We need a four-axis SCARA robot arm for the machine builders we supply. They'll bolt it to the carriage of a linear slide in their own electronics assembly cells. Plan on about 100 a year. It must reach 400 mm from the shoulder axis and work in to 160 mm straight ahead, with 150 mm of stroke and a 3 kg payload, gripper included. Deliver it with a gripper for round parts of 50 to 52 mm. The fingertips must get down to 30 mm above the carriage and lift to 150 mm. It also presses parts home, in short pushes of up to 250 N. Repeatability is ±0.02 mm.

Speeds: shoulder 330°/s, elbow 540°/s, lift 1.1 m/s, tool 1,600°/s. Swing: shoulder ±115°, elbow ±130°, tool ±180°. It mustn't need homing after a power cut or drop its load in one, and a full-speed run past the end of shoulder, elbow or lift travel mustn't break it. Bring 15 signal wires, two 4 mm air lines and one 6 mm line (5 bar) out to the arm.

The carriage has four M8 threads, 12 mm deep: a front pair 90 mm apart and a rear pair 212 mm apart, 265 mm behind. On its centreline are a 6 mm dowel hole 30 mm ahead of the front pair and a dowel slot 250 mm behind that hole. Keep the footprint within 280 x 440 mm, the height within 800 mm with cables, and the mass under 25 kg. The controller and drives have their own 230 V cabinet; the motors may total 600 W. It's clean indoor work, IP20, wired to IEC 60204-1. We have a general machine and sheet-metal shop with printing and welding, plus the usual foundries, moulders, platers and catalogue suppliers.

# The design

**1. What pressing and swinging ask of the arm**

All three turning axes are vertical, so gravity puts no torque on the shoulder and elbow drives. Three cases size the arm:

- Pressing at full reach: 250 N x 0.4 m = 100 N m of tilt at the shoulder.
- Swinging 3 kg, stretched out, at full speed.
- Running into a stop at that speed.

**2. Splitting the 400 mm**

Equal links of 200 mm fold in to 115 mm at an elbow angle of 146.6°. Links of 240 and 160 mm fold in to 138 mm, which still meets the 160 mm asked. The short outer arm cuts the payload's inertia about the elbow from 3 x 0.20² = 0.12 to 3 x 0.16² = 0.077 kg m², and the elbow's tilt from 50 to 40 N m. I take 240 + 160. The price is that the shoulder carries the head further out.

The inner link's underside lies 282 mm above the carriage. The fingertips then travel from 17 to 167 mm.

**3. Shoulder and elbow without play**

A planetary gearbox with 3 arcminutes of play would lose 0.35 mm at 400 mm. Strain wave sets, size 20, avoid that. Each joint turns on one crossed roller bearing, which takes tilt in 15 mm of height: 55 x 120 at the shoulder, 35 x 95 at the elbow.

| Axis | Drive | Speed at 5,000 rpm | Rated / peak |
|---|---|---|---|
| Shoulder | 200 W, 80:1 | 375°/s | 34 / 74 N m |
| Elbow | 200 W, 50:1 | 600°/s | 24 / 56 N m |

The shoulder motor gives 0.64 x 80 = 51 N m before losses, so the reducer sets the rating. With an estimated 1.3 kg m², 74 N m reaches full speed in 0.115 s. The elbow, with about 0.24 kg m², needs 0.045 s.

**4. Lift and roll on one shaft**

A separate screw beside a splined shaft needs a crosshead. With two nuts of 64 mm flange side by side, 250 N would tilt it with 250 x 0.064 = 16 N m. A hollow 16 mm ball screw spline with a 16 mm lead keeps the push on the axis.

- **Lift:** 250 N needs 250 x 0.016 / 2π = 0.64 N m. The 100 W motor gives 0.32 N m rated and about three times that at peak, through a 1:1 belt. So 250 N is for short pushes; 100 N is continuous.
- **Roll:** two belts give (60/18) x (96/20) = 16:1. At the 4.6 N m peak they pull 161 N of 300 allowed and 45 N of 52. The drive's current limit is set at 4.6 / 16 = 0.29 N m to hold that peak.
- **Together:** a turning shaft also screws itself up or down, so the lift motor turns with it. At 1,250 mm/s it runs at 4,688 rpm, which leaves 312 rpm for full roll speed.

**5. A stiff path from tool to carriage**

- **Adapter plate and foot:** 6061, 10 and 18 mm thick. The plate carries the carriage's hole pattern, so the foot's screws can stand outside the base.
- **Base shell:** A356, sand-cast round one core, with 4.2 mm side walls and ribs at the screws. Milling this 217 mm deep hollow from solid would turn most of the block to chips.
- **Inner link:** 6061, 24 mm thick, hollowed from below round two long webs, under a 4 mm skin, and closed by a bonded, screwed 4 mm lid. Beside the shoulder hub the press gives 89 N m; two 4 mm skins, 118 mm wide and 20 mm apart, see about 9 MPa. Stiffness governs: I estimate 0.7 mm of give at the tool under 250 N.
- **Chassis:** one 16 mm 6061 plate holds the elbow housing, both shaft nuts and the small motors. Its two main bores are cut in one set-up, which fixes the 160 mm.
- **Covers:** ABS, 2.5 mm, moulded and painted. At 100 a year the tool is a commitment, but I estimate a cover at about 70% of a printed one, tool included.

Where two dowels stand far apart, one sits in a slot, so their spacing can't jam the joint.

**6. Stops for a run-in**

The shoulder brings ½ x 1.3 x 6.54² = 28 J. A 20 mm urethane pad takes it with about 6 kN; its lug's 10 mm dowel sees 76 MPa in shear. The elbow brings 13 J to a 10 mm pad, about 7 kN and 89 MPa. Rubber buffers wait 3 mm beyond each end of the lift.

The shoulder's blow twists the base with 6 kN x 0.1245 m = 750 N m. Seven M5 screws at 6 kN, with friction of 0.2 and radii that sum to 0.877 m, hold 1,050 N m.

These sums leave out a drive that still pushes at its peak while the pad gives by half: 74 x 10 / 124.5 = 6 J more at the shoulder, 56 x 5 / 58 = 5 J at the elbow. The forces on pads, dowels and screws have to be worked out with that before release.

**7. Leads past two turning joints**

Motor shafts fill both joint centres, so the harness rises through a 42.5 mm conduit from base to head. At each end a slit rubber grommet grips the leads, so no plug feels the conduit move. Signals and the 6 mm air line end on a panel at the elbow; the two 4 mm lines feed the gripper. Absolute encoders with lithium cells keep position. At both earth joints a toothed washer bites into bare metal.

**8. Holding the tool**

The shaft stands on a shoulder in a slit clamp hub, so pressing doesn't rely on the clamp's friction. A three-jaw air gripper gives 75 N a jaw at 5 bar. With a friction of about 0.8, its rubber pads hold a part with 3 x 75 x 0.8 = 180 N. A 250 N push would slide the part up between them, so a 12 mm press plate between the jaws bears on the part's top. It is bonded to the gripper's flat end face, and the push only squeezes the bond: 250 N on 810 mm² is 0.3 MPa. The plate ends 1 mm below the heads of the finger screws, which leaves the part 10 of the pads' 12 mm. Its 26 g come off the payload.

**Making**

- Milled 6061: foot, top plate, link, chassis, nut bracket, cartridge, lugs, stops, clamps, press plate and fingers.
- Turned: housings, motor plates, shroud and tool holder in 6061, hubs in 7075 and the axle in C45. Large pulleys are cut from toothed bar.
- Laser-cut: adapter plate, link lid, panels, stays, slide plates, flat washers, buffers and grommets; only the stays are bent.
- Bought: servos, reducers, bearings, ball screw spline, belts, small pulleys, seals, pads, conduit, connectors, air fittings and gripper.

**Assembly and service**

1. Screw the adapter plate to the carriage first, as the base covers its front screws; for delivery, the foot's four screws free the finished robot from the plate. Screw the shell to the foot, and the foot to the plate.
2. Build the shoulder on the top plate and lower it into the shell.
3. Add the link, the elbow joint, the chassis and the elbow motor.
4. Lower the ball screw spline in whole. Fit the shaft belt, idler wheel and nut bracket, then the shroud, small motors and remaining belts.
5. Fit the stays with the harness, then the tower and elbow cover.
6. Clamp and plug the leads through the rear hatch, close it, and fit the gripper.

The shoulder and elbow motors come off with their plates and wave generators. A lift belt passes over the shaft's top. A new shaft belt needs the bracket and idler wheel off, and the lift and roll origins set again.

**Check against the brief**

| Target | Verdict |
|---|---|
| Reach 400 mm, in to 160 mm ahead | 400 mm met; 160 mm needs 138.6° at the elbow, to be tested with the tubes on |
| Stroke 150 mm | Met: 150 mm, and 3 mm more to each buffer |
| Payload 3 kg | To be tested |
| Tips at 30 and 150 mm | Met: 17 and 167 mm |
| Parts of 50 to 52 mm | Met: the pads travel from 48 to 54 mm |
| Press 250 N | To be tested: the lift gives it in short pushes, and the press plate bears what the pads' 180 N can't; pressing on the plate and the arm's give need a trial |
| ±0.02 mm | To be tested |
| Speeds | Met: 375, 600 and 1,875°/s; 1.25 m/s |
| Shoulder ±115°, elbow ±130° | The joints allow ±130° and ±146.6° singly; the conduit is to be tested |
| Tool ±180° | Shaft ±360°; to be tested with tubes on |
| No homing | Met by battery-backed encoders |
| Load held, run-ins survived | Not met for the load: in a power cut only friction holds the roll; run-ins are to be tested |
| Wires and air lines | Met: 15 wires, one 6 mm line and two 4 mm lines, which the gripper takes |
| Carriage pattern, footprint | Met: pairs 90 and 212 mm apart, 265 mm between them, dowels 250 mm apart, screws 11 mm into the 12 mm threads; 252 x 395 mm |
| Height 800 mm | Tower 645 mm; conduit about 705 mm in one pose, others to be tested |
| Mass under 25 kg | Met by estimate: about 22 kg, though over my 19.3 kg budget |
| 230 V, 600 W | Met: 2 x 200 + 2 x 100 = 600 W, from drives in the 230 V cabinet |
| IP20, IEC 60204-1 | To be tested |

Weak spots:

- Folded back over the base, the tool would strike it. The controller must get a keep-out zone there; its bounds aren't defined yet and are needed before the arm first runs.
- The brake locks only the lift nut. About 3.5 kg still twists the shaft with 34 x 0.016 / 2π = 0.09 N m, and only friction in the roll drive resists that. The roll motor must get a spring brake too; room for it has to be worked out, since it raises that motor into the leads and its plugs against their clamp.
- The gripper's tubes hang free and can sag as low as the fingertips. With them on, the controller's limit for the elbow is set to ±140°. That doesn't cure the sag: the tubes' length and clips must change so that they stay above the parts.

**A load that can sink**

The model that follows doesn't have the roll brake yet. That holds up the robot's release.

design.py (build123d, millimetres) builds the pieces and their assembly, and ends with product, the parts list, where each made piece names the folder of its shop programs. Its other words: bodies: what moves as one, the first standing still; joins: how the copies of a body hold; joints: a tree, each at 0 in the pose drawn; stops: copies that meet at the end of a range; loops: pins that close a linkage; couples: gears, screws, belts and cables; cables: drawn only; order: each copy with the way it comes from, and how far; show: about six seconds of the product at work; stands: false if it is held, hung or bolted down; mounted: what a wall, door or bench holds; along: threaded on before the wire is fixed; part_of: the larger machine; yearly: how many are made in a year; spec: the ratings, loads, sizes and flows of such a product; drives: what moves each axis; tools: tool points with their payload; unit: two parts of one bought reducer or screw. Part 1 of 5:

FILE: design.py
"""Four-axis SCARA robot: 400 mm reach, 150 mm stroke, 3 kg payload."""
import functools
import math

from build123d import *


# ---- Axes and pose. Heights named _Z are from the underside of the adapter plate.
LINK_1, LINK_2, STROKE = 240, 160, 150
OVERTRAVEL = 3  # from each end of the stroke to its buffer
SHOULDER_RANGE, SHOULDER_STOP = 130, 133
ELBOW_RANGE, ELBOW_STOP = 146.6, 148.3
SHOULDER_POSE, ELBOW_POSE, LIFT_POSE = 7, 50, 30  # from straight ahead (-y), from stretched, below the top of the stroke
ROLL_RANGE, ROLL_POSE = 360, -210  # from where the gripper's tubes hang unwound

# ---- Metric threads: pitch, tap drill, clearance hole, counterbore and its depth
PITCH = {3: 0.5, 4: 0.7, 5: 0.8, 6: 1, 8: 1.25, 12: 1.5}
CORE = {3: 2.5, 4: 3.3, 5: 4.2, 6: 5, 8: 6.8, 12: 10.5}
CLEAR = {3: 3.4, 4: 4.5, 5: 5.5, 6: 6.6, 8: 9}
SINK = {3: (6.5, 3.5), 4: (8, 4.5), 5: (10, 5.5), 6: (11, 7)}
FIT, LEAD_IN = 0.02, 0.5  # play of a pilot, taken off the spigot; chamfer of seats and spigots
COUNTERSINK = 2.24  # diameters across, for a head to ISO 10642
PRESS = {3: 0.01, 4: 0.02, 5: 0.02, 6: 0.02, 10: 0.02}  # a pressed pin's hole is reamed this much under; the pin, m6, is up to 0.015 over
SLIP = {3: 0.02, 6: 0.03}  # the holes that go over two pins close together are reamed this much over
JOINT_DOWEL, JOINT_DOWEL_L, JOINT_DOWEL_DEPTH = 4, 12, 7
BASE_DOWEL, BASE_DOWEL_L, BASE_DOWEL_OUT, BASE_DOWEL_DEPTH = 6, 16, 7, 8
DOWEL_SLOT_PLAY, DOWEL_SLOT_TRAVEL = 0.04, 1  # of two dowels far apart, one stands in a slot: play across it, and each way along it


def circle_of(diameter, count, start=0):
    turns = [math.radians(start + 360 * k / count) for k in range(count)]
    return [(diameter / 2 * math.cos(t), diameter / 2 * math.sin(t)) for t in turns]


def both_sides(*places):
    """Each place, and its mirror image across the y axis."""
    return [(side * x, y) for x, y in places for side in (-1, 1)]


def both_flanks(*places):
    """Each place, and its mirror image across the x axis."""
    return [(x, side * y) for x, y in places for side in (-1, 1)]


# ---- Base
ADAPTER_W, ADAPTER_T, ADAPTER_FRONT = 252, 10, -95
ADAPTER_UP = 11  # its screws reach this far into the slide's carriage
ADAPTER_BACK = 300
ADAPTER_HOLES = both_sides((106, 245), (45, -20))  # the front pair lies under the base
CARRIAGE_DOWELS, FOOT_DOWELS = [(0, -50), (0, 200)], [(-55, -80), (66, 240)]  # place the plate on the carriage, and the foot on it
FOOT_W, FOOT_T, FOOT_FRONT, FOOT_BACK, FOOT_CORNER = 184, 18, -94, 262, 3
FOOT_HOLES, FOOT_SINK = both_sides((77, -76), (77, 250)), (20, 4)
FOOT_WINDOW_R, FOOT_WINDOW_BACK, FOOT_POCKET_W, FOOT_SKIN = 81, 226, 116, 5
SHELL_Z, SHELL_H, SHELL_BACK = ADAPTER_T + FOOT_T, 217, 232
SHELL_R_LOW, SHELL_R_TOP = 86.5, 90.5
SHELL_WALL, SHELL_BACK_WALL, RIB_W, RIB_AT = 4.2, 6, 12, 80
SHELL_SCREWS = [(0, -RIB_AT), *both_sides((RIB_AT, 0), (RIB_AT, 106), (RIB_AT, 220))]
SHELL_DOWELS, SHELL_DOWEL, SHELL_DOWEL_DEPTH = both_sides((RIB_AT, 117)), 5, 7
PANEL_W, PANEL_H, PANEL_T, PANEL_Z = 168, 190, 2, 137
PANEL_SCREWS = both_sides((77, -84), (77, 0), (77, 84))
HATCH_W, HATCH_H = 140, 176  # opening in the shell behind the panel
POWER_AT, SIGNAL_AT, USER_AT, EARTH_AT = (-24, 60), (24, 60), (38, 22), (55, 56)  # on the panel, seen from behind
POWER_THREAD, SIGNAL_THREAD = 32, 25
AIR_LINES = [(4, 12, (-50, 22)), (4, 12, (-27, 22)), (6, 14, (-3, 22))]  # tube, bulkhead thread, place on the panel
DSUB_CUT, DSUB_SHELL, DSUB_SCREWS = (28.8, 11.4), (27.5, 10.7), both_sides((16.65, 0))  # cut-out and rear shell of a DA-15, IEC 60807
NUT_PLATE_L, NUT_PLATE_W, NUT_PLATE_T = 44, 18, 3  # takes its jack screws behind the panel
LID_W, LID_H, LID_AT, LID_WINDOW = 122, 96, (0, -43), (103, 80)
LID_SCREWS = both_sides((56.5, -36), (56.5, 36))
BOARD_W, BOARD_H, BOARD_T, BOARD_LIFT = 100, 76, 1.6, 8
BOARD_SCREWS = both_sides((45.5, -33.5), (45.5, 33.5))
CLINCH_D = 4.2  # hole for a self-clinching standoff or nut M3
BOARD_PLUG_AT, CELLS, CELL_PITCH, CELL_X = (38, 0), 4, 17.6, -6
CELL_PLACES = [(CELL_X, (k - (CELLS - 1) / 2) * CELL_PITCH) for k in range(CELLS)]
PEG_D, PEG_AT = 2.64, (23.24, 6)  # holes for the two pegs of a Keystone 2460 holder
TOP_Z, TOP_T, TOP_R = SHELL_Z + SHELL_H, 12, 90
TOP_SKIN, TOP_RIM, TOP_RIB, TOP_POCKET_FRONT, SPARE_BOSS_D = 4, 9, 12, 30, 22
CONDUIT_AT, SPARE_AT = (0, 181), (-56, 182)
BAR_FRONT, BAR_BACK, BAR_H, BAR_ANGLE = 104, 120, 12, 26
BAR_Y = (BAR_FRONT + BAR_BACK) / 2
BAR_SCREWS = both_sides((30, BAR_Y))
BAR_DOWELS = both_sides((14, BAR_Y))
SHELF_W, SHELF_L, SHELF_SCREWS = 104, 50, both_sides((46, 0))  # hangs under the bar's rib, for the harness' plugs
COUPLINGS = {"Power": (24, 35, 10), "Encoder": (-2, 28, 8), "User": (-26, 25, 8)}  # place on it, length, width

# ---- Strain wave set, size 20; z = 0 is the circular spline's seat and the motor is above
SPLINE_D, SPLINE_W, SPLINE_SCREWS = 70, 7.5, circle_of(62, 12)
CUP_TEETH_D, CUP_DEPTH, CUP_BOSS_D, CUP_BOSS_T, CUP_BORE, CUP_SCREWS = 50.8, 21.3, 32, 4.3, 16, circle_of(24, 8)
CUP_ROOM, CUP_WASHER_T = 53, 2
SHIM_T = 0.15  # diamond-coated, under the cup: eight M3 then hold 220 N m by friction, where bare faces hold 60
SHOULDER_RATIO, ELBOW_RATIO = 80, 50
WAVE_L, WAVE_HUB_D, END_WASHER_D, END_WASHER_T = 25.5, 26, 20, 2.5
PLATE_D, PLATE_T, PLATE_SEAT, PLATE_SPIGOT, PLATE_SCREWS = 95, 16, 14.5, 3, circle_of(83, 8, 22.5)
CORD, GLAND_DEPTH, GLAND_D = 1.5, 1.15, 74  # O-rings and their recess
SHOULDER_GLAND_D, MOTOR_GLAND_D = 96, 54

# ---- Servos: flange, pilot, its height, screw circle, shaft, shaft length, flange thickness, stator length, encoder length
BIG_SERVO = dict(side=60, pilot=50, step=3, holes=circle_of(70, 4, 45), screw=5, shaft=14, out=30, flange=7.5, stator=76, encoder=29)
SMALL_SERVO = dict(side=40, pilot=30, step=2.5, holes=circle_of(46, 2, 45), screw=4, shaft=8, out=25, flange=5, stator=72, encoder=28)
BRAKE_L, KEY_W, KEY_L, KEY_DEPTH, FLAT = 37, 5, 20, 3, 0.5

# ---- Crossed roller bearings: bore, outside, rollers' circle, inner and outer screws, thread, counterbore and its depth
ROLLER_B = 15
SHOULDER_BEARING = dict(bore=55, outside=120, track=85, inner=circle_of(65, 8), outer=circle_of(105, 8), screw=5, sink=(9.5, 5.4))
ELBOW_BEARING = dict(bore=35, outside=95, track=66, inner=circle_of(45, 8), outer=circle_of(83, 8), screw=4, sink=(8, 4.4))
DRUM_LIP, DRUM_LIP_H = 1.5, 2.5
SEAL_D, SEAL_W, SEAL_RELIEF, SEAL_SHOULDER_D, SEAL_SHOULDER_T = 52, 7, 0.5, 44, 1.5  # lip seal under the elbow's reducer
SEAL_LIP_GRIP, SEAL_RIM_GRIP = 0.4, 0.1

# ---- Output hubs: flange, the link's screws between the hub's own, dowel, lightening well, lead-in of the body
SHOULDER_HUB = dict(flange=80, screws=circle_of(65, 8, 22.5), dowel=(23, 0), well=(36, 9), nose=(LEAD_IN, LEAD_IN))
ELBOW_HUB = dict(flange=56, screws=circle_of(45, 8, 22.5), dowel=(14, 0), well=(18, 26), nose=(1, 3))
HUB_T, HUB_SUNK, HUB_SPIGOT, HUB_GROOVE_UP, HUB_GROOVE_W = 11, 10, 3.5, 4, 2

# ---- Inner link: a closed box, whose lid is bonded and screwed into its underside
LINK_Z, LINK_T, LINK_R1, LINK_R2 = 282, 24, 62, 60
LINK_SKIN, LINK_LID_T, LINK_LIP, LINK_LID_PLAY = 4, 4, 2.5, 0.25
LINK_RIM, LINK_WEB, LINK_WEB_Y, LINK_BOSS_1, LINK_BOSS_2 = 6, 4, 22, 44, 32
LINK_LID_SCREWS = both_flanks(*[(x, 51) for x in range(20, LINK_1, 50)], (55, LINK_WEB_Y))

# ---- Hard stops: a dowelled lug on the moving part, and urethane pads that are squeezed by up to half
LUG_DOWEL, LUG_DOWEL_L, LUG_GAP, LUG_THREAD = 10, 26, 1.5, 13
LINK_LUG_NEAR, LINK_LUG_FAR, LINK_LUG_SCREWS, LINK_LUG_SINK = 114, 134, both_sides((14, 124)), 9
SHOULDER_PAD = dict(at=124.5, length=19, thick=20, height=22)  # takes 28 J with 6 kN
ARM_LUG_X, ARM_LUG_L, ARM_LUG_W = 59, 17, 14
ARM_LUG_ROOT_W, ARM_LUG_ROOT_H, ARM_LUG_NECK_H, ARM_LUG_SCREWS = 44, 14, 12.5, both_flanks((0, 13))
BLOCK_NEAR, BLOCK_FAR, BLOCK_H, BLOCK_SCREWS = 50, 68, 12, both_sides((8, 59))
BLOCK_SUNK, BLOCK_CORNER, BLOCK_PLAY = 4, 2.2, 0.05  # its seat in the link
ELBOW_PAD = dict(at=58, length=16, thick=10, height=BLOCK_H)  # takes 13 J with 7 kN
SHOULDER_BEARING_Z = LINK_Z + HUB_SUNK - HUB_T - ROLLER_B
ELBOW_BEARING_Z = LINK_Z + LINK_T - HUB_SUNK + HUB_T
SHOULDER_SEAT_Z = 249.5

# ---- Covers of the outer arm; x runs from the elbow to the shaft
COVER_Z, COVER_WALL, COVER_PLAY, COVER_DRAFT, SEAM = 352, 2.5, 0.2, 0.6, 0.3
STEP_Z, STEP_H, STEP_IN = 470, 5, 3
ELBOW_R, ELBOW_BACK, ELBOW_FRONT, ELBOW_CORNER = 87.5, -65, 58, 9
ROOF_Z, ROOF_SLOPE, COVER_EDGE = 581, 16, 4
TOWER_W, TOWER_BACK, TOWER_FRONT, TOWER_CORNER, TOWER_LEAN = 73, 49, 199, 16, 1.5
TOWER_Z, TOWER_SLOPE = 645, 4
BLEND_R, BLEND_LAND = 6, 0.8  # where the elbow cover runs out into the tower
DOOR_Z = ROOF_Z + 6  # top of the opening between the two covers
COVER_SCREW_UP, TOWER_SCREWS_X = 9, (76, 150)
BACK_SCREW_Y, FRONT_SCREW_Y, COVER_THREAD = 36, 52, 7
ROOF_HOLE_W, ROOF_HOLE_BACK, ROOF_HOLE_FRONT = 63, -39, 33
SHROUD_D, SHROUD_H, SHROUD_EDGE, NOSE_D, NOSE_H, GREASE_DOWN = 71, 31, 10, 47, 5, 15
CONDUIT_D = 42.5
FITTING_D, FITTING_H, FITTING_THREAD, FITTING_BORE = 60, 34, 40, 33

# ---- Strain relief at each end of the conduit: a bar and its cap squeeze a slit grommet round the leads
GROMMET_D, GROMMET_T, GROMMET_SLIT, GROMMET_GRIP = 36, 10, 0.2, 0.5  # squeezed by a sixth of its area, it holds a 6 mm lead with 80 N
LANES = circle_of(22.5, 9) + circle_of(8, 3, 180)  # places of the leads in it
LANE_D, AIR_LANES = [6, 5, 6, 5, 6, 5, 6, 3.6, 4, 4, 6, 3.6], (8, 9, 10)
CLAMP_SEAT_D, CLAMP_SEAT_H, CLAMP_LIP_D, CLAMP_RING_D, CLAMP_H, CLAMP_BLEND = 34, 11, 31, 42, 14, 3.5
CLAMP_BAR_T, CLAMP_CAP_T, CLAMP_CAP_L, CLAMP_SCREW_Y, CLAMP_END_THREAD = 10, 8, 62, 26, 7.5
CLAMP_HOLES, CLAMP_PILLAR_H, CLAMP_BOSS_D = both_flanks((CLAMP_BAR_T / 2, 34)), 25, 10  # in the base it hangs on two pillars
HEAD_CLAMP_DOWN = 24  # in the head it lies between the stays, this far under the fitting's seat

# ---- Inside the outer arm
CHASSIS_T, BAY_FLOOR, BAY_RADII, BAY_BACK, BAY_FRONT = 16, 3, (51, 80), -4, 42
DECK_Z = COVER_Z + CHASSIS_T
ELBOW_SEAT_Z = DECK_Z - PLATE_SEAT  # the elbow's motor plate lies on the deck
CHASSIS_SCREWS, CHASSIS_DOWEL = circle_of(88, 8), circle_of(88, 1, 11.25)
AIR_PORTS, AIR_HEADINGS, CLIP_AT, CLIP_HEADING = [(46, 42), (38, 56)], (-28, -15), (82, 22), -20  # the gripper's tubes, under the chassis
HEAD_EARTH_AT, EARTH_SEAT_D, EARTH_SEAT_DEPTH, EARTH_CLIP_AT = (-54, -10), 11, 0.5, (-54, -41)  # the seat is bare metal
USER_ANGLE, USER_SEAT, USER_W, USER_H, USER_T, USER_LAP = 72, 76, 48, 70, 4, 3  # upright panel in the elbow cover's far side
USER_SCREWS, HEAD_USER_AT, HEAD_AIR_AT, LEAD_SLOT = both_sides((12, 8)), (-9, 43), (11, 36), 6.5
BUTTON_AT, BUTTON_THREAD, BUTTON_PITCH = (11, 58), 12, 0.75
STAY_T, STAY_Y, STAY_BEND, STAY_FOOT, STAY_FOOT_X, STAY_TOP_HALF, STAY_REACH = 4, 48, 5, 71, (-41, -9), 29, 30
STAY_SCREWS, STAY_UNDER_ROOF = [(-33, 64), (-17, 64)], 3.5
SHAFT_D, SHAFT_BORE, SHAFT_LEAD = 16, 11, 16  # ball screw spline 16 x 16
NUT_D, NUT_BODY, NUT_FLANGE_D, NUT_FLANGE_T, NUT_SCREWS = 48, 17, 64, 6, circle_of(56, 6, 30)  # both nuts have flange and pulley on top
NUT_END_D, NUT_END, NUT_RECESS_D, SPLINE_NUT_L, SCREW_NUT_L = 36, 12, 21, 50, 40
NUT_PULLEY_SCREWS, NUT_THREAD, NUT_SUNK, NUT_ROOM = circle_of(26, 6), 8, 2, NUT_FLANGE_D + 0.6
SHROUD_SCREWS, SHROUD_POCKETS, SHROUD_POCKET_D, SHROUD_GRIP = NUT_SCREWS[1::2], NUT_SCREWS[0::2], 9, 15
SHROUD_PILOT, SHROUD_ROOM, SHROUD_FLOOR, NOSE_BORE = 5, 46, 3, 40
BUFFER_D, BUFFER_BORE, BUFFER_T = 35, 18, 10  # 80 Shore A: takes the 9 J of an overrun at full speed in about 4 mm, and 13 J in 5
COLLAR_D, COLLAR_H, STOP_WASHER_T = 35, 10, 3
CIRCLIP_T, CIRCLIP_GROOVE_D, CIRCLIP_GROOVE_W, CIRCLIP_EDGE = 1, 15.2, 1.1, 2  # DIN 471
BRACKET_Z, BRACKET_W, BRACKET_BACK, BRACKET_FRONT, BRACKET_CORNER, BRACKET_ROOF = 420, 65, -34, 33.5, 13, 14
BRACKET_GAP, BRACKET_SLOT, BRACKET_SCALLOP, BRACKET_FAN = 46, 18, 32.5, (-27, 34)  # room for the belts, the shaft and the idler wheel
REAR_LEG_X, FRONT_LEG_X, FRONT_LEG_Y, ARM_BACK, ARM_LOW_Z, ARM_TOP_Z = -14, 17, 16, -77, 431, 445
BRACKET_SCREWS, BRACKET_DOWELS, BRACKET_DOWEL = both_flanks((-29, 27.8), (26.5, 25.5)), both_flanks((-21.5, 29)), 3
SLIDE_L, SLIDE_W, SLIDE_T, SLIDE_SLOTS, SLIDE_TRAVEL = 42, 64, 5, both_flanks((-10, 26.5), (10, 26.5)), 3
PILLAR_H = 45
CARTRIDGE_L, CARTRIDGE_W, CARTRIDGE_T, CARTRIDGE_D, CARTRIDGE_H, CARTRIDGE_SCREWS = 26, 52, 6, 24, 17, both_flanks((0, 19))
CARTRIDGE_SUNK = 4
AXLE_D, AXLE_BEARING_D, AXLE_BEARING_B, AXLE_FLANGE_T = 8, 16, 5, 1.1  # flanged ball bearing F688
CARTRIDGE_BORE, AXLE_FLOAT = AXLE_BEARING_D - 0.015, 0.5  # N7 for the upper bearing; the lower one floats in H7, its flange clear
AXLE_JOURNAL, AXLE_COLLAR_D, AXLE_COLLAR_T, AXLE_FLAT_L = AXLE_D - 0.01, 10.5, 1, 21
WHEEL_HUB_D, WHEEL_HUB_L, WHEEL_W, WHEEL_RECESS_D, WHEEL_RECESS = 22, 7, 13, 52, 6
SPLINE_PULLEY_W, SPLINE_PULLEY_RECESS, SCREW_PULLEY_W, PULLEY_BORE, PULLEY_SPIGOT = 17, 5, 11, 17, 2

# ---- Belts 2GT and 3GT, and their pulleys: pitch, land under the pitch line, back, half a tooth, its height, groove's edge
FINE = dict(pitch=2, land=0.254, back=0.376, tooth=[(0.216, 0.706), (0.481, 0.471), (0.68, 0)], height=0.75, edge=0.15)
COARSE = dict(pitch=3, land=0.381, back=0.889, tooth=[(0.324, 1.059), (0.722, 0.707), (1.02, 0)], height=1.14, edge=0.225)
SPLINE_TEETH, AXLE_TEETH, WHEEL_TEETH, ROLL_TEETH, LIFT_TEETH = 60, 18, 96, 20, 40  # the roll is geared 16 to 1
SHAFT_BELT = dict(form=COARSE, teeth=80, width=15, driven=SPLINE_TEETH, driver=AXLE_TEETH)  # 161 N at the roll's peak, of 300 N allowed
MOTOR_BELT = dict(form=FINE, teeth=110, width=12, driven=WHEEL_TEETH, driver=ROLL_TEETH)  # 45 N, of 52 N
LIFT_BELT = dict(form=COARSE, teeth=78, width=9, driven=LIFT_TEETH, driver=LIFT_TEETH)
ROLL_PULLEY = dict(form=FINE, teeth=ROLL_TEETH, face=13, flange_d=16, flange=1, hub_d=16, hub=7, screw=3, screw_l=4)
AXLE_PULLEY = dict(form=COARSE, teeth=AXLE_TEETH, face=16, flange_d=21, flange=1, hub_d=21, hub=7, screw=4, screw_l=6)
LIFT_PULLEY = dict(form=COARSE, teeth=LIFT_TEETH, face=10.3, flange_d=42, flange=1.2, hub_d=22, hub=7.5, screw=4, screw_l=6)
CARTRIDGE_Z = DECK_Z - CARTRIDGE_SUNK + CARTRIDGE_T
AXLE_Z = CARTRIDGE_Z + AXLE_FLANGE_T
SHAFT_BELT_Z = AXLE_Z + AXLE_COLLAR_T + AXLE_PULLEY["flange"] + AXLE_PULLEY["face"] / 2
WHEEL_Z = SHAFT_BELT_Z + AXLE_PULLEY["face"] / 2 + AXLE_PULLEY["flange"] + AXLE_PULLEY["hub"] - WHEEL_RECESS

# ---- Gripper
GRIPPER_Z = 206
HOLDER_D, HOLDER_H, HOLDER_EDGE, HOLDER_TURN, HOLDER_CIRCLE = 64, 32, 3, 60, 42
HOLDER_SCREWS, GRIPPER_THREADS = circle_of(HOLDER_CIRCLE, 3), circle_of(HOLDER_CIRCLE, 3, HOLDER_TURN)
HOLDER_JAW_H, HOLDER_SLIT, HOLDER_CUT, HOLDER_CLAMP_X = 15, 4, 2, -21  # its jaw grips the shaft for about 20 N m and 2.5 kN
HOLDER_SEAT, HOLDER_GRIP, HOLDER_CLAMP_Y, HOLDER_SET_UP, HOLDER_CLIP_R = 2, 12, 10, 9.5, 26
GRIPPER_D, GRIPPER_H, GRIPPER_PILOT, GRIPPER_NECK_D, GRIPPER_NECK_H = 52, 44, 26, 49, 2
SENSOR_ANGLES, SENSOR_R, SENSOR_D, SENSOR_MOUTH = (210, 270), 23, 4.3, 2.5  # grooves for round reed switches
JAW_IN, JAW_L, JAW_W, JAW_OUT, JAW_TRAVEL, JAW_SCREWS = 8, 16, 8, 3, 3, [(12, 0), (19.5, 0)]
FINGER_L, FINGER_W, FINGER_T, FINGER_H, FINGER_BLADE = 23, 10, 5, 22, 5
FINGER_PAD_T, FINGER_PAD_H, FINGER_PAD_DOWN = 2, 12, 7
PRESS_PLATE_D, PRESS_PLATE_H, PRESS_PLATE_CORNER = 40, 12, 2.5  # reaches past the heads of the finger screws
CLIP_D, CLIP_W, CLIP_T, CLIP_SCREW = 8, 10, 1.2, 12  # nylon P-clip for both tubes
EARTH_CLIP_D, EARTH_CLIP_SCREW = 4, 10  # and one for the earth wire


def pitch_radius(form, teeth):
    return form["pitch"] * teeth / (2 * math.pi)


def tip_radius(form, teeth):
    return pitch_radius(form, teeth) - form["land"]


def centres(belt):
    """The distance between the pulleys at which the belt is taut."""
    r1, r2 = (pitch_radius(belt["form"], belt[k]) for k in ("driven", "driver"))
    length = belt["teeth"] * belt["form"]["pitch"]
    span = length / 2
    for _ in range(20):
        lean = math.asin((r1 - r2) / span)
        span = (length - r1 * (math.pi + 2 * lean) - r2 * (math.pi - 2 * lean)) / (2 * math.cos(lean))
    return span


AXLE_X = LINK_2 - centres(SHAFT_BELT)
ROLL_MOTOR_X = AXLE_X - centres(MOTOR_BELT)
LIFT_MOTOR_X = LINK_2 - centres(LIFT_BELT)
ROLL_MOTOR_Z, LIFT_MOTOR_Z = DECK_Z + PILLAR_H + SLIDE_T, ARM_TOP_Z + SLIDE_T
SPLINE_NUT_Z, SCREW_PULLEY_Z = DECK_Z - NUT_SUNK, BRACKET_Z + NUT_END
STOP_WASHER_Z = SPLINE_NUT_Z + NUT_END - SPLINE_NUT_L - BUFFER_T - STOP_WASHER_T
COLLAR_Z = SCREW_PULLEY_Z + SCREW_PULLEY_W + STROKE - LIFT_POSE + OVERTRAVEL + BUFFER_T
CIRCLIP_Z = (STOP_WASHER_Z - LIFT_POSE - OVERTRAVEL - CIRCLIP_T, COLLAR_Z + COLLAR_H)
SHAFT_Z = GRIPPER_Z + HOLDER_SEAT
SHAFT_L = CIRCLIP_Z[1] + CIRCLIP_T + CIRCLIP_EDGE - SHAFT_Z  # raised to the lower buffer it has 12 mm left under the tower's roof
ROOF = Pos(0, 0, ROOF_Z) * Rot(0, -ROOF_SLOPE, 0)

UP, DOWN = (Align.CENTER, Align.CENTER, Align.MIN), (Align.CENTER, Align.CENTER, Align.MAX)
FLIP = Rot(180, 0, 0)


# ---- Features that many pieces share

def section(*points):
    """Half the section of a round piece, as (diameter, z)."""
    with BuildSketch(Plane.XZ) as half:
        Polygon(*[(d / 2, z) for d, z in points], align=None)
    return half.sketch


def on_top(places, z):
    return Locations(*[Pos(x, y, z) for x, y in places])


def from_below(places, z):
    return Locations(*[Pos(x, y, z) * FLIP for x, y in places])


def facing(point, direction):
    return Location(Plane(point, z_dir=direction))


def radial(radius, z, angle):
    return Rot(0, 0, angle) * Pos(radius, 0, z) * Rot(0, 90, 0)


def drilled(diameter, depth):
    Cylinder(diameter / 2, depth, align=DOWN, mode=Mode.SUBTRACT)


def tapped(size, depth):
    """A blind thread, with room for the tap's lead under it."""
    drilled(size, depth)
    drilled(CORE[size], depth + 2 * PITCH[size])


def press_hole(pin, depth):
    drilled(pin - PRESS[pin], depth)


def slip_hole(pin, depth):
    drilled(pin + SLIP[pin], depth)


def counterbored(size, through, sunk=None):
    drilled(CLEAR[size], through)
    drilled(SINK[size][0], sunk or SINK[size][1])


def nose_outline(radius, back, corner=3):
    """The plan of the base: a round nose about the shoulder and a square back."""
    with BuildSketch() as plan:
        with BuildLine():
            Polyline((radius, 0), (radius, back), (-radius, back), (-radius, 0))
            ThreePointArc((-radius, 0), (0, -radius), (radius, 0))
        make_face()
        fillet(plan.vertices().group_by(Axis.Y)[-1], corner)
    return plan.sketch


def rounded_off(sketch, radius):
    """What a cutter of this radius reaches of each face of the sketch."""
    cores = [core for face in sketch.faces() for core in offset(face, -radius, mode=Mode.PRIVATE).faces()]
    return Sketch([bay for core in cores for bay in offset(core, radius, mode=Mode.PRIVATE).faces()])


def slot_of(length, width, places):
    with BuildSketch() as plan:
        with Locations(*places):
            SlotOverall(length, width)
    return plan.sketch


def dowel_slot(pin, places):
    """For the second of two dowels. It points at the first one's round hole, so it sets the angle and leaves their distance free."""
    (x0, y0), (x1, y1) = places
    with BuildSketch() as plan:
        with Locations((x1, y1)):
            SlotCenterToCenter(2 * DOWEL_SLOT_TRAVEL, pin + DOWEL_SLOT_PLAY, rotation=math.degrees(math.atan2(y1 - y0, x1 - x0)))
    return plan.sketch


def box_of(length, width, corner, place):
    with BuildSketch() as plan:
        with Locations(place):
            RectangleRounded(length, width, corner)
    return plan.sketch


def d_outline(length, width, corner=2.5):
    """Of a D-sub, whose ends lean by 10 degrees."""
    with BuildSketch() as plan:
        Trapezoid(length + 2 * corner * (1 / math.tan(math.radians(40)) - 1), width, 80)
        fillet(plan.vertices(), corner)
    return plan.sketch


def pulley_outline(form, teeth):
    """Each groove has the form of the belt's round tooth, which fills it without play, and rounded edges; one lies on the x axis."""
    tip, pitch, edge, ((half, depth), (mouth, _)) = tip_radius(form, teeth), form["pitch"], form["edge"], form["tooth"][-2:]
    slope = math.atan2(depth, mouth - half)
    run = edge * math.tan(slope / 2)
    land, flank = mouth + run, (mouth - run * math.cos(slope), run * math.sin(slope))

    def at(along, down=0):
        turn = 2 * math.pi * along / (pitch * teeth)
        return (tip - down) * math.cos(turn), (tip - down) * math.sin(turn)

    with BuildLine() as groove:
        for side in (-1, 1):
            RadiusArc(at(side * land), at(side * flank[0], flank[1]), side * edge)
            Line(at(side * flank[0], flank[1]), at(side * half, depth))
        ThreePointArc(at(-half, depth), at(0, form["height"]), at(half, depth))
        ThreePointArc(at(land), at(pitch / 2), at(pitch - land))
    with BuildSketch() as outline:
        make_face([Rot(0, 0, 360 * k / teeth) * line for k in range(teeth) for line in groove.edges()])
    return outline.sketch


# ---- Base

def make_adapter_plate():
    with BuildPart() as plate:
        with Locations((0, (ADAPTER_FRONT + ADAPTER_BACK) / 2)):
            Box(ADAPTER_W, ADAPTER_BACK - ADAPTER_FRONT, ADAPTER_T, align=UP)
        with on_top(ADAPTER_HOLES, ADAPTER_T):
            drilled(CLEAR[8], ADAPTER_T)
        with on_top(FOOT_HOLES, ADAPTER_T):
            drilled(8, ADAPTER_T)
        with on_top(CARRIAGE_DOWELS + FOOT_DOWELS, ADAPTER_T):
            press_hole(BASE_DOWEL, ADAPTER_T)
    return plate.part


def round_screws(radius, back, width, corner):
    """The inside of the base, with a rib of this width left at each of the shell's screws."""
    deep = 40
    middle = RIB_AT - width / 2 + deep / 2
    (_, screw_y), (_, dowel_y), (_, last_y) = SHELL_SCREWS[3], SHELL_DOWELS[0], SHELL_SCREWS[-1]
    with BuildSketch() as plan:
        add(nose_outline(radius, back))
        with Locations(*both_sides((middle, 0)), Pos(0, -middle) * Rot(0, 0, 90)):
            RectangleRounded(deep, width, 4, mode=Mode.SUBTRACT)
        with Locations(*both_sides((middle, (screw_y + dowel_y) / 2))):
            RectangleRounded(deep, width + dowel_y - screw_y, 4, mode=Mode.SUBTRACT)
        with Locations(*both_sides((middle, last_y - width / 2 + deep / 2))):
            RectangleRounded(deep, deep, 4, mode=Mode.SUBTRACT)
    return rounded_off(plan.sketch, corner)


def foot_outline():
    with BuildSketch() as plan:
        with Locations((0, (FOOT_FRONT + FOOT_BACK) / 2)):
            Rectangle(FOOT_W, FOOT_BACK - FOOT_FRONT)
        chamfer(plan.vertices(), FOOT_CORNER)
    return plan.sketch


def foot_window():
    return round_screws(FOOT_WINDOW_R, FOOT_WINDOW_BACK, 17, 9)


def foot_pocket():
    return box_of(FOOT_POCKET_W, FOOT_BACK - FOOT_SKIN - SHELL_BACK, 9, (0, (SHELL_BACK + FOOT_BACK - FOOT_SKIN) / 2))


def make_foot():
    with BuildPart() as foot:
        extrude(foot_outline(), FOOT_T)
        extrude(foot_window(), FOOT_T, mode=Mode.SUBTRACT)
        extrude(foot_pocket(), FOOT_T - FOOT_SKIN, mode=Mode.SUBTRACT)
        with on_top(FOOT_HOLES, FOOT_T):
            drilled(CLEAR[8], FOOT_T)
            drilled(*FOOT_SINK)
        with from_below(FOOT_DOWELS[:1], 0):
            drilled(BASE_DOWEL, BASE_DOWEL_DEPTH)
        extrude(dowel_slot(BASE_DOWEL, FOOT_DOWELS), BASE_DOWEL_DEPTH, mode=Mode.SUBTRACT)
        with on_top(SHELL_DOWELS[:1], FOOT_T):
            drilled(SHELL_DOWEL, SHELL_DOWEL_DEPTH)
        extrude(Pos(0, 0, FOOT_T) * dowel_slot(SHELL_DOWEL, SHELL_DOWELS), -SHELL_DOWEL_DEPTH, mode=Mode.SUBTRACT)
        with from_below(SHELL_SCREWS, 0):
            counterbored(6, FOOT_T)
    return foot.part


def shell_radius(z):
    return SHELL_R_LOW + (SHELL_R_TOP - SHELL_R_LOW) * z / SHELL_H


def shell_room(z):
    """The cored inside of the shell at height z, between the ribs that take the screws."""
    return Pos(0, 0, z) * round_screws(shell_radius(z) - SHELL_WALL, SHELL_BACK - SHELL_BACK_WALL, RIB_W, 3)


BEHIND = Location(Plane((0, SHELL_BACK, PANEL_Z), x_dir=(-1, 0, 0), z_dir=(0, 1, 0)))


def make_base_shell():
    back = Pos(0, 0, -SHELL_Z) * BEHIND
    with BuildSketch(Plane(back)) as hatch:
        RectangleRounded(HATCH_W, HATCH_H, 10)
    with BuildPart() as shell:
        loft([Pos(0, 0, z) * nose_outline(shell_radius(z), SHELL_BACK + 10) for z in (0, SHELL_H)], ruled=True)
        split(bisect_by=Plane(back), keep=Keep.BOTTOM)
        loft([shell_room(z) for z in (0, SHELL_H)], ruled=True, mode=Mode.SUBTRACT)
        extrude(hatch.sketch, -SHELL_BACK_WALL, mode=Mode.SUBTRACT)
        with on_top(SHELL_SCREWS, SHELL_H):
            tapped(5, 12)
        with from_below(SHELL_SCREWS, 0):
            tapped(6, 16)
        with on_top(SHELL_DOWELS, SHELL_H):
            press_hole(SHELL_DOWEL, 8)
        with from_below(SHELL_DOWELS, 0):
            press_hole(SHELL_DOWEL, 8)
        with Locations(*[back * Pos(x, y) for x, y in PANEL_SCREWS]):
            tapped(4, 8)
    return shell.part


CLAMP_THREADS = [(CONDUIT_AT[0] + y, CONDUIT_AT[1] - x) for x, y in CLAMP_HOLES]


def top_pocket():
    """Behind the shoulder, before and behind a rib under the stop bar, and round the bosses of the screws, the pillars and the spare port."""
    with BuildSketch() as plan:
        add(round_screws(TOP_R - TOP_RIM, SHELL_BACK - TOP_RIM, 17, 8.5))
        with Locations((0, TOP_POCKET_FRONT)):
            Rectangle(2 * TOP_R, 2 * TOP_R, align=(Align.CENTER, Align.MAX), mode=Mode.SUBTRACT)
        Circle(SHOULDER_BEARING["outside"] / 2, mode=Mode.SUBTRACT)
        with Locations((0, BAR_Y)):
            Rectangle(2 * TOP_R, TOP_RIB, mode=Mode.SUBTRACT)
        with Locations((-TOP_R, SPARE_AT[1])):
            SlotCenterToCenter(2 * (TOP_R + SPARE_AT[0]), SPARE_BOSS_D, mode=Mode.SUBTRACT)
        with Locations(*CLAMP_THREADS):
            Circle(CLAMP_BOSS_D / 2, mode=Mode.SUBTRACT)
    return rounded_off(plan.sketch, 8.2)


SHELF_THREADS = [(x, BAR_Y + y) for x, y in SHELF_SCREWS]


def make_top_plate():
    with BuildPart() as plate:
        extrude(nose_outline(TOP_R, SHELL_BACK, 1), TOP_T)
        chamfer(plate.edges().group_by(Axis.Z)[0], LEAD_IN)
        extrude(top_pocket(), TOP_T - TOP_SKIN, mode=Mode.SUBTRACT)
        revolve(section((0, 0), (PLATE_D, 0), (PLATE_D, TOP_T - LEAD_IN), (PLATE_D + 2 * LEAD_IN, TOP_T), (0, TOP_T)), Axis.Z, mode=Mode.SUBTRACT)
        with on_top(SHOULDER_BEARING["outer"] + BAR_SCREWS, TOP_T):
            drilled(5, TOP_T)
        with on_top(SHELL_SCREWS, TOP_T):
            counterbored(5, TOP_T)
        with from_below(SHELL_DOWELS[:1], 0):
            drilled(SHELL_DOWEL, SHELL_DOWEL_DEPTH)
        extrude(dowel_slot(SHELL_DOWEL, SHELL_DOWELS), SHELL_DOWEL_DEPTH, mode=Mode.SUBTRACT)
        with on_top(BAR_DOWELS, TOP_T):
            press_hole(BASE_DOWEL, TOP_T)
        with from_below(SHELF_THREADS + CLAMP_THREADS, 0):
            tapped(4, 9)
        with on_top([CONDUIT_AT], TOP_T):
            drilled(FITTING_THREAD + 0.5, TOP_T)
        with on_top([SPARE_AT], TOP_T):
            drilled(12, TOP_T)
    return plate.part


def stop_outline(near, far, half_angle, short=0, corner=1):
    """A stop on the y axis; its ends stand this much short of two lines from the joint's axis."""
    angle = math.radians(half_angle)
    narrow, wide = (y * math.tan(angle) - short / math.cos(angle) for y in (near, far))
    with BuildSketch() as plan:
        Polygon((-narrow, near), (narrow, near), (wide, far), (-wide, far), align=None)
        fillet(plan.vertices(), corner)
    return plan.sketch


def bar_outline():
    return stop_outline(BAR_FRONT, BAR_BACK, BAR_ANGLE)


def make_stop_bar():
    with BuildPart() as bar:
        extrude(bar_outline(), BAR_H)
        with on_top(BAR_SCREWS, BAR_H):
            counterbored(5, BAR_H)
        with from_below(BAR_DOWELS, 0):
            slip_hole(BASE_DOWEL, BASE_DOWEL_DEPTH)
    return bar.part


COUPLING_EAR = 2  # the latches at the ends of a socket


def shelf_outline():
    with BuildSketch() as plan:
        RectangleRounded(SHELF_W, SHELF_L, 4)
        with Locations(*SHELF_SCREWS):
            Circle(CLEAR[4] / 2, mode=Mode.SUBTRACT)
        for x, length, width in COUPLINGS.values():
            with Locations((x, 0)):
                Rectangle(width + 0.4, length + 2 * COUPLING_EAR + 0.4, mode=Mode.SUBTRACT)
    return plan.sketch


def make_socket_shelf():
    with BuildPart() as shelf:
        extrude(shelf_outline(), PANEL_T)
    return shelf.part


PANEL_NUTS = [(LID_AT[0] + x, LID_AT[1] + y) for x, y in LID_SCREWS]


def panel_outline():
    with BuildSketch() as plan:
        RectangleRounded(PANEL_W, PANEL_H, 4)
        with Locations(*PANEL_SCREWS, EARTH_AT):
            Circle(CLEAR[4] / 2, mode=Mode.SUBTRACT)
        for thread, place in [(POWER_THREAD, POWER_AT), (SIGNAL_THREAD, SIGNAL_AT), *[line[1:] for line in AIR_LINES]]:
            with Locations(place):
                Circle(thread / 2 + 0.2, mode=Mode.SUBTRACT)
        with Locations(USER_AT):
            add(d_outline(*DSUB_CUT), mode=Mode.SUBTRACT)
            with Locations(*DSUB_SCREWS):
                Circle(3.2 / 2, mode=Mode.SUBTRACT)
        with Locations(*PANEL_NUTS):
            Circle(CLINCH_D / 2, mode=Mode.SUBTRACT)
        with Locations(LID_AT):
            RectangleRounded(*LID_WINDOW, 2, mode=Mode.SUBTRACT)
    return plan.sketch


def make_rear_panel():
    with BuildPart() as panel:
        extrude(panel_outline(), PANEL_T)
    return panel.part


def nut_plate_outline():
    with BuildSketch() as plan:
        RectangleRounded(NUT_PLATE_L, NUT_PLATE_W, 2)
        add(d_outline(*DSUB_CUT), mode=Mode.SUBTRACT)
    return plan.sketch


def make_nut_plate():
    with BuildPart() as plate:
        extrude(nut_plate_outline(), NUT_PLATE_T)
        with on_top(DSUB_SCREWS, NUT_PLATE_T):
            drilled(3, NUT_PLATE_T)
    return plate.part


def lid_outline():
    with BuildSketch() as plan:
        RectangleRounded(LID_W, LID_H, 4)
        with Locations(*LID_SCREWS):
            Circle(CLEAR[3] / 2, mode=Mode.SUBTRACT)
        with Locations(*BOARD_SCREWS):
            Circle(CLINCH_D / 2, mode=Mode.SUBTRACT)
    return plan.sketch


def make_battery_lid():
    with BuildPart() as lid:
        extrude(lid_outline(), PANEL_T)
    return lid.part


def make_battery_board():
    with BuildPart() as board:
        Box(BOARD_W, BOARD_H, BOARD_T, align=UP)
        with on_top(BOARD_SCREWS, BOARD_T):
            drilled(3.2, BOARD_T)
        with on_top([(x + side * PEG_AT[0], y - side * PEG_AT[1]) for x, y in CELL_PLACES for side in (-1, 1)], BOARD_T):
            drilled(PEG_D, BOARD_T)
    return board.part


# ---- Shoulder and elbow. The housings and hubs are drawn in the reducer's frame.

SHOULDER_RING = SHOULDER_SEAT_Z - SHOULDER_BEARING_Z  # faces that the bearings lie on
ELBOW_RING = ELBOW_BEARING_Z + ROLLER_B - ELBOW_SEAT_Z
HUB_FACE = -CUP_DEPTH - SHIM_T
SHOULDER_FLANGE = SHOULDER_SEAT_Z - TOP_Z - TOP_T
ELBOW_FACE, ELBOW_BARREL = COVER_Z - ELBOW_SEAT_Z, PLATE_SEAT - GLAND_DEPTH
SEAL_SEAT = ELBOW_RING + SEAL_RELIEF + LEAD_IN + SEAL_W


def bearing_seat(bearing, ring):
    seat, c = bearing["outside"], LEAD_IN
    return [(seat + 2 * c, ring - DRUM_LIP_H), (seat, ring - DRUM_LIP_H + c), (seat, ring)]


def spline_seat():
    """From the cup's room to the floor of the O-ring under the motor plate."""
    return [(CUP_ROOM, 0), (SPLINE_D, 0), (SPLINE_D, PLATE_SEAT - GLAND_DEPTH - 0.3), (SPLINE_D + 0.6, PLATE_SEAT - GLAND_DEPTH)]


def shoulder_housing_section():
    drum, barrel, ring = SHOULDER_BEARING["outside"] + 2 * DRUM_LIP, PLATE_D - FIT, SHOULDER_RING
    return [*bearing_seat(SHOULDER_BEARING, ring), (SHOULDER_GLAND_D, ring), (SHOULDER_GLAND_D, ring + GLAND_DEPTH), (CUP_ROOM, ring + GLAND_DEPTH),
            *spline_seat(), (GLAND_D, PLATE_SEAT - GLAND_DEPTH), (GLAND_D, PLATE_SEAT), (barrel - 2, PLATE_SEAT), (barrel, PLATE_SEAT - 1),
            (barrel, SHOULDER_FLANGE), (drum, SHOULDER_FLANGE), (drum, ring - DRUM_LIP_H)]


def make_shoulder_housing():
    with BuildPart() as housing:
        revolve(section(*shoulder_housing_section()), Axis.Z)
        with on_top(SPLINE_SCREWS, 0):
            tapped(3, 8)
        with on_top(PLATE_SCREWS, PLATE_SEAT):
            tapped(4, 10)
        with on_top(SHOULDER_BEARING["outer"], SHOULDER_FLANGE):
            drilled(CLEAR[5], SHOULDER_FLANGE - SHOULDER_RING)
    return housing.part


def elbow_housing_section():
    """A lip seal is the floor of the grease room; the barrel is the chassis' pilot."""
    drum, barrel, relief, floor = ELBOW_BEARING["outside"] + 2 * DRUM_LIP, GLAND_D - FIT, ELBOW_RING + SEAL_RELIEF, SEAL_SEAT + SEAL_SHOULDER_T
    return [*bearing_seat(ELBOW_BEARING, ELBOW_RING), (GLAND_D, ELBOW_RING), (GLAND_D, relief), (SEAL_D + 0.4, relief), (SEAL_D, relief + LEAD_IN),
            (SEAL_D, SEAL_SEAT), (SEAL_SHOULDER_D, SEAL_SEAT), (SEAL_SHOULDER_D, floor), (CUP_ROOM, floor), *spline_seat(),
            (barrel - 0.6, ELBOW_BARREL), (barrel, ELBOW_BARREL - 0.3), (barrel, ELBOW_FACE), (drum - 1, ELBOW_FACE), (drum, ELBOW_FACE - LEAD_IN),
            (drum, ELBOW_RING - DRUM_LIP_H)]


def make_elbow_housing():
    with BuildPart() as housing:
        revolve(section(*elbow_housing_section()), Axis.Z)
        with on_top(SPLINE_SCREWS, 0):
            tapped(3, 8)
        with on_top(CHASSIS_SCREWS, ELBOW_FACE):
            tapped(4, 10)
        with on_top(CHASSIS_DOWEL, ELBOW_FACE):
            press_hole(JOINT_DOWEL, JOINT_DOWEL_DEPTH)
        with from_below(ELBOW_BEARING["outer"], ELBOW_RING):
            tapped(4, 11)
    return housing.part


def hub_section(hub, bearing, ring):
    """A flange for the link, a body for the bearing's bore, with an O-ring at the shoulder, and a spigot for the flexspline."""
    seat, flange, body, spigot, c = ring - ROLLER_B, hub["flange"] - FIT, bearing["bore"] - FIT, CUP_BORE - FIT, LEAD_IN
    root, low, (nose_in, nose_l) = bearing["bore"] - 2 * GLAND_DEPTH, seat + HUB_GROOVE_UP, hub["nose"]
    groove = [(body, low), (root, low), (root, low + HUB_GROOVE_W), (body, low + HUB_GROOVE_W)] if hub is SHOULDER_HUB else []
    return [(0, seat - HUB_T), (flange - 2 * c, seat - HUB_T), (flange, seat - HUB_T + c), (flange, seat), (body, seat), *groove,
            (body, HUB_FACE - nose_l), (body - 2 * nose_in, HUB_FACE), (spigot, HUB_FACE), (spigot, HUB_FACE + HUB_SPIGOT - c),
            (spigot - 2 * c, HUB_FACE + HUB_SPIGOT), (0, HUB_FACE + HUB_SPIGOT)]


def output_hub(hub, bearing, ring):
    """Screwed to the bearing's inner ring for good; the link comes on and off it, and a dowel keeps the joint's zero."""
    face = ring - ROLLER_B - HUB_T
    with BuildPart() as part:
        revolve(section(*hub_section(hub, bearing, ring)), Axis.Z)
        with on_top(CUP_SCREWS, HUB_FACE):
            tapped(3, 9)
        with from_below(bearing["inner"], face):
            counterbored(bearing["screw"], HUB_T)
        with from_below(hub["screws"], face):
            drilled(bearing["screw"], HUB_T)
        with from_below([hub["dowel"]], face):
            press_hole(JOINT_DOWEL, JOINT_DOWEL_DEPTH)
        with from_below([(0, 0)], face):
            drilled(*hub["well"])
    return part.part


def make_shoulder_hub():
    return output_hub(SHOULDER_HUB, SHOULDER_BEARING, SHOULDER_RING)


def make_elbow_hub():
    return output_hub(ELBOW_HUB, ELBOW_BEARING, ELBOW_RING)


def motor_plate_section():
    """An O-ring lies round the motor's pilot, in the recess under its flange."""
    spigot, bore, c, gland = SPLINE_D - FIT, BIG_SERVO["pilot"], LEAD_IN, PLATE_T - GLAND_DEPTH
    return [(bore, -PLATE_SPIGOT), (spigot - 2 * c, -PLATE_SPIGOT), (spigot, c - PLATE_SPIGOT), (spigot, 0), (PLATE_D - 1, 0),
            (PLATE_D - 1, PLATE_T - c), (PLATE_D - 2, PLATE_T), (MOTOR_GLAND_D, PLATE_T), (MOTOR_GLAND_D, gland), (bore + 0.6, gland),
            (bore, gland - 0.3)]

def make_motor_plate():
    with BuildPart() as plate:
        revolve(section(*motor_plate_section()), Axis.Z)
        with on_top(BIG_SERVO["holes"], PLATE_T):
            tapped(5, 10)
        with on_top(PLATE_SCREWS, PLATE_T):
            counterbored(4, PLATE_T)
    return plate.part


def washer(bore, outside, thick):
    with BuildPart() as ring:
        Cylinder(outside / 2, thick, align=UP)
        Hole(bore / 2)
    return ring.part


def cup_washer_outline():
    with BuildSketch() as plan:
        Circle(CUP_BOSS_D / 2)
        Circle(CUP_BORE / 2, mode=Mode.SUBTRACT)
        with Locations(*CUP_SCREWS):
            Circle(CLEAR[3] / 2, mode=Mode.SUBTRACT)
    return plan.sketch


def make_cup_washer():
    with BuildPart() as ring:
        extrude(cup_washer_outline(), CUP_WASHER_T)
    return ring.part


def make_end_washer():
    return washer(CLEAR[5], END_WASHER_D, END_WASHER_T)


def link_outline(inset=0):
    r1, r2 = LINK_R1 - inset, LINK_R2 - inset
    lean = math.asin((r1 - r2) / LINK_1)
    a, b = (r1 * math.sin(lean), r1 * math.cos(lean)), (LINK_1 + r2 * math.sin(lean), r2 * math.cos(lean))
    with BuildSketch() as plan:
        with BuildLine():
            ThreePointArc(a, (-r1, 0), (a[0], -a[1]))
            Line((a[0], -a[1]), (b[0], -b[1]))
            ThreePointArc((b[0], -b[1]), (LINK_1 + r2, 0), b)
            Line(b, a)
        make_face()
    return plan.sketch


def at_elbow(places):
    return [(LINK_1 + x, y) for x, y in places]


LINK_LUG_ANGLE, BLOCK_ANGLE = 180 - SHOULDER_STOP - BAR_ANGLE, 180 - ELBOW_STOP
LINK_LUG_X, LINK_LUG_H = LINK_LUG_SCREWS[0][1], LINK_Z - TOP_Z - TOP_T - LUG_GAP
LINK_LUG_THREADS = [(y, x) for x, y in LINK_LUG_SCREWS]
BLOCK_ON_LINK, BLOCK_THREADS = Pos(LINK_1, 0) * Rot(0, 0, 90), [(LINK_1 - y, x) for x, y in BLOCK_SCREWS]


def link_lug_outline():
    return stop_outline(LINK_LUG_NEAR, LINK_LUG_FAR, LINK_LUG_ANGLE, SHOULDER_PAD["thick"])


def block_outline(play=0):
    return stop_outline(BLOCK_NEAR - play, BLOCK_FAR + play, BLOCK_ANGLE, ARM_LUG_W / 2 + ELBOW_PAD["thick"] - play, BLOCK_CORNER + play)


def link_bays():
    """Three cells between two webs, with a cross wall at each axis and a boss for each hub, stop and screw."""
    with BuildSketch() as plan:
        add(link_outline(LINK_RIM))
        with Locations(*both_flanks((LINK_1 / 2, LINK_WEB_Y))):
            Rectangle(LINK_1, LINK_WEB, mode=Mode.SUBTRACT)
        with Locations((LINK_WEB / 2, 0), (LINK_1 - LINK_WEB / 2, 0)):
            Rectangle(2 * LINK_WEB, 2 * LINK_R1, mode=Mode.SUBTRACT)
        Circle(LINK_BOSS_1, mode=Mode.SUBTRACT)
        with Locations((LINK_1, 0)):
            Circle(LINK_BOSS_2, mode=Mode.SUBTRACT)
        with Locations((LINK_LUG_X, 0)):
            Rectangle(LINK_LUG_FAR - LINK_LUG_NEAR, 2 * LINK_WEB_Y, mode=Mode.SUBTRACT)
        add(BLOCK_ON_LINK * block_outline(LINK_WEB), mode=Mode.SUBTRACT)
        with Locations(*LINK_LID_SCREWS):
            Circle(5, mode=Mode.SUBTRACT)
    return rounded_off(plan.sketch, 5.5)


def link_rebate(play=0):
    """From axis to axis, inside a lip along the rim and round each hub."""
    with BuildSketch() as plan:
        add(link_outline(LINK_LIP + play))
        with Locations((LINK_1 / 2, 0)):
            Rectangle(LINK_1 - 2 * (1 + play), 2 * LINK_R1, mode=Mode.INTERSECT)
        Circle(SHOULDER_HUB["flange"] / 2 + LINK_LIP + play, mode=Mode.SUBTRACT)
        with Locations((LINK_1, 0)):
            Circle(ELBOW_HUB["flange"] / 2 + play, mode=Mode.SUBTRACT)
        fillet(plan.vertices().filter_by(lambda v: abs(v.Y) > 1), 5.5 - play)
    return plan.sketch


def recess(diameter, depth):
    """A pilot's seat with its lead-in, sunk into the face at z = 0."""
    with BuildPart() as room:
        revolve(section((0, 0), (0, -depth), (diameter, -depth), (diameter, -LEAD_IN), (diameter + 2 * LEAD_IN, 0)), Axis.Z)
    return room.part


def make_inner_link():
    with BuildPart() as link:
        extrude(link_outline(), LINK_T)
        chamfer(link.edges().group_by(Axis.Z)[0] + link.edges().group_by(Axis.Z)[-1], 1)
        extrude(link_bays(), LINK_T - LINK_SKIN, dir=(0, 0, 1), mode=Mode.SUBTRACT)
        extrude(link_rebate(), LINK_LID_T, dir=(0, 0, 1), mode=Mode.SUBTRACT)
        add(FLIP * recess(SHOULDER_HUB["flange"], HUB_SUNK), mode=Mode.SUBTRACT)
        add(Pos(LINK_1, 0, LINK_T) * recess(ELBOW_HUB["flange"], HUB_SUNK), mode=Mode.SUBTRACT)
        extrude(Pos(0, 0, LINK_T) * BLOCK_ON_LINK * block_outline(BLOCK_PLAY), BLOCK_SUNK, dir=(0, 0, -1), mode=Mode.SUBTRACT)
        with from_below([(0, 0)], 0):
            drilled(SHOULDER_HUB["well"][0], LINK_T - LINK_SKIN)
        with from_below([(LINK_1, 0)], 0):
            drilled(ELBOW_HUB["well"][0], LINK_T)
        with on_top(SHOULDER_HUB["screws"], LINK_T):
            counterbored(5, LINK_T)
        with from_below(at_elbow(ELBOW_HUB["screws"]), 0):
            counterbored(4, LINK_T)
        with from_below([SHOULDER_HUB["dowel"]], HUB_SUNK):
            drilled(JOINT_DOWEL, JOINT_DOWEL_DEPTH)
        with on_top(at_elbow([ELBOW_HUB["dowel"]]), LINK_T - HUB_SUNK):
            drilled(JOINT_DOWEL, JOINT_DOWEL_DEPTH)
        with from_below(LINK_LID_SCREWS, LINK_LID_T):
            tapped(4, 10)
        with from_below(LINK_LUG_THREADS, LINK_LID_T):
            tapped(6, LUG_THREAD)
        with from_below([(LINK_LUG_X, 0)], LINK_LID_T):
            drilled(LUG_DOWEL, LUG_DOWEL_L / 2)
        with on_top(BLOCK_THREADS, LINK_T - BLOCK_SUNK):
            tapped(5, 11)
    return link.part


def link_lid_outline():
    with BuildSketch() as plan:
        add(link_rebate(LINK_LID_PLAY))
        with Locations(*LINK_LUG_THREADS):
            Circle(CLEAR[6] / 2, mode=Mode.SUBTRACT)
        with Locations((LINK_LUG_X, 0)):
            Circle(LUG_DOWEL / 2 + LINK_LID_PLAY, mode=Mode.SUBTRACT)
    return plan.sketch


def make_link_lid():
    with BuildPart() as lid:
        extrude(link_lid_outline(), LINK_LID_T, dir=(0, 0, 1))
        with from_below(LINK_LID_SCREWS, 0):
            CounterSinkHole(CLEAR[4] / 2, 4 * COUNTERSINK / 2, LINK_LID_T, counter_sink_angle=90)
    return lid.part


def make_shoulder_lug():
    with BuildPart() as lug:
        extrude(link_lug_outline(), LINK_LUG_H)
        with from_below(LINK_LUG_SCREWS, 0):
            counterbored(6, LINK_LUG_H, LINK_LUG_SINK)
        with on_top([(0, LINK_LUG_X)], LINK_LUG_H):
            press_hole(LUG_DOWEL, LINK_LUG_H)
    return lug.part


def make_stop_block():
    with BuildPart() as block:
        extrude(block_outline(), BLOCK_SUNK + BLOCK_H)
        with on_top(BLOCK_SCREWS, BLOCK_SUNK + BLOCK_H):
            counterbored(5, BLOCK_SUNK + BLOCK_H)
    return block.part


# ---- Outer arm

def draft_at(z):
    return (z - COVER_Z) * math.tan(math.radians(COVER_DRAFT))


def tower_half(inset, z, stepped=0):
    return TOWER_W / 2 - inset - draft_at(z) - stepped
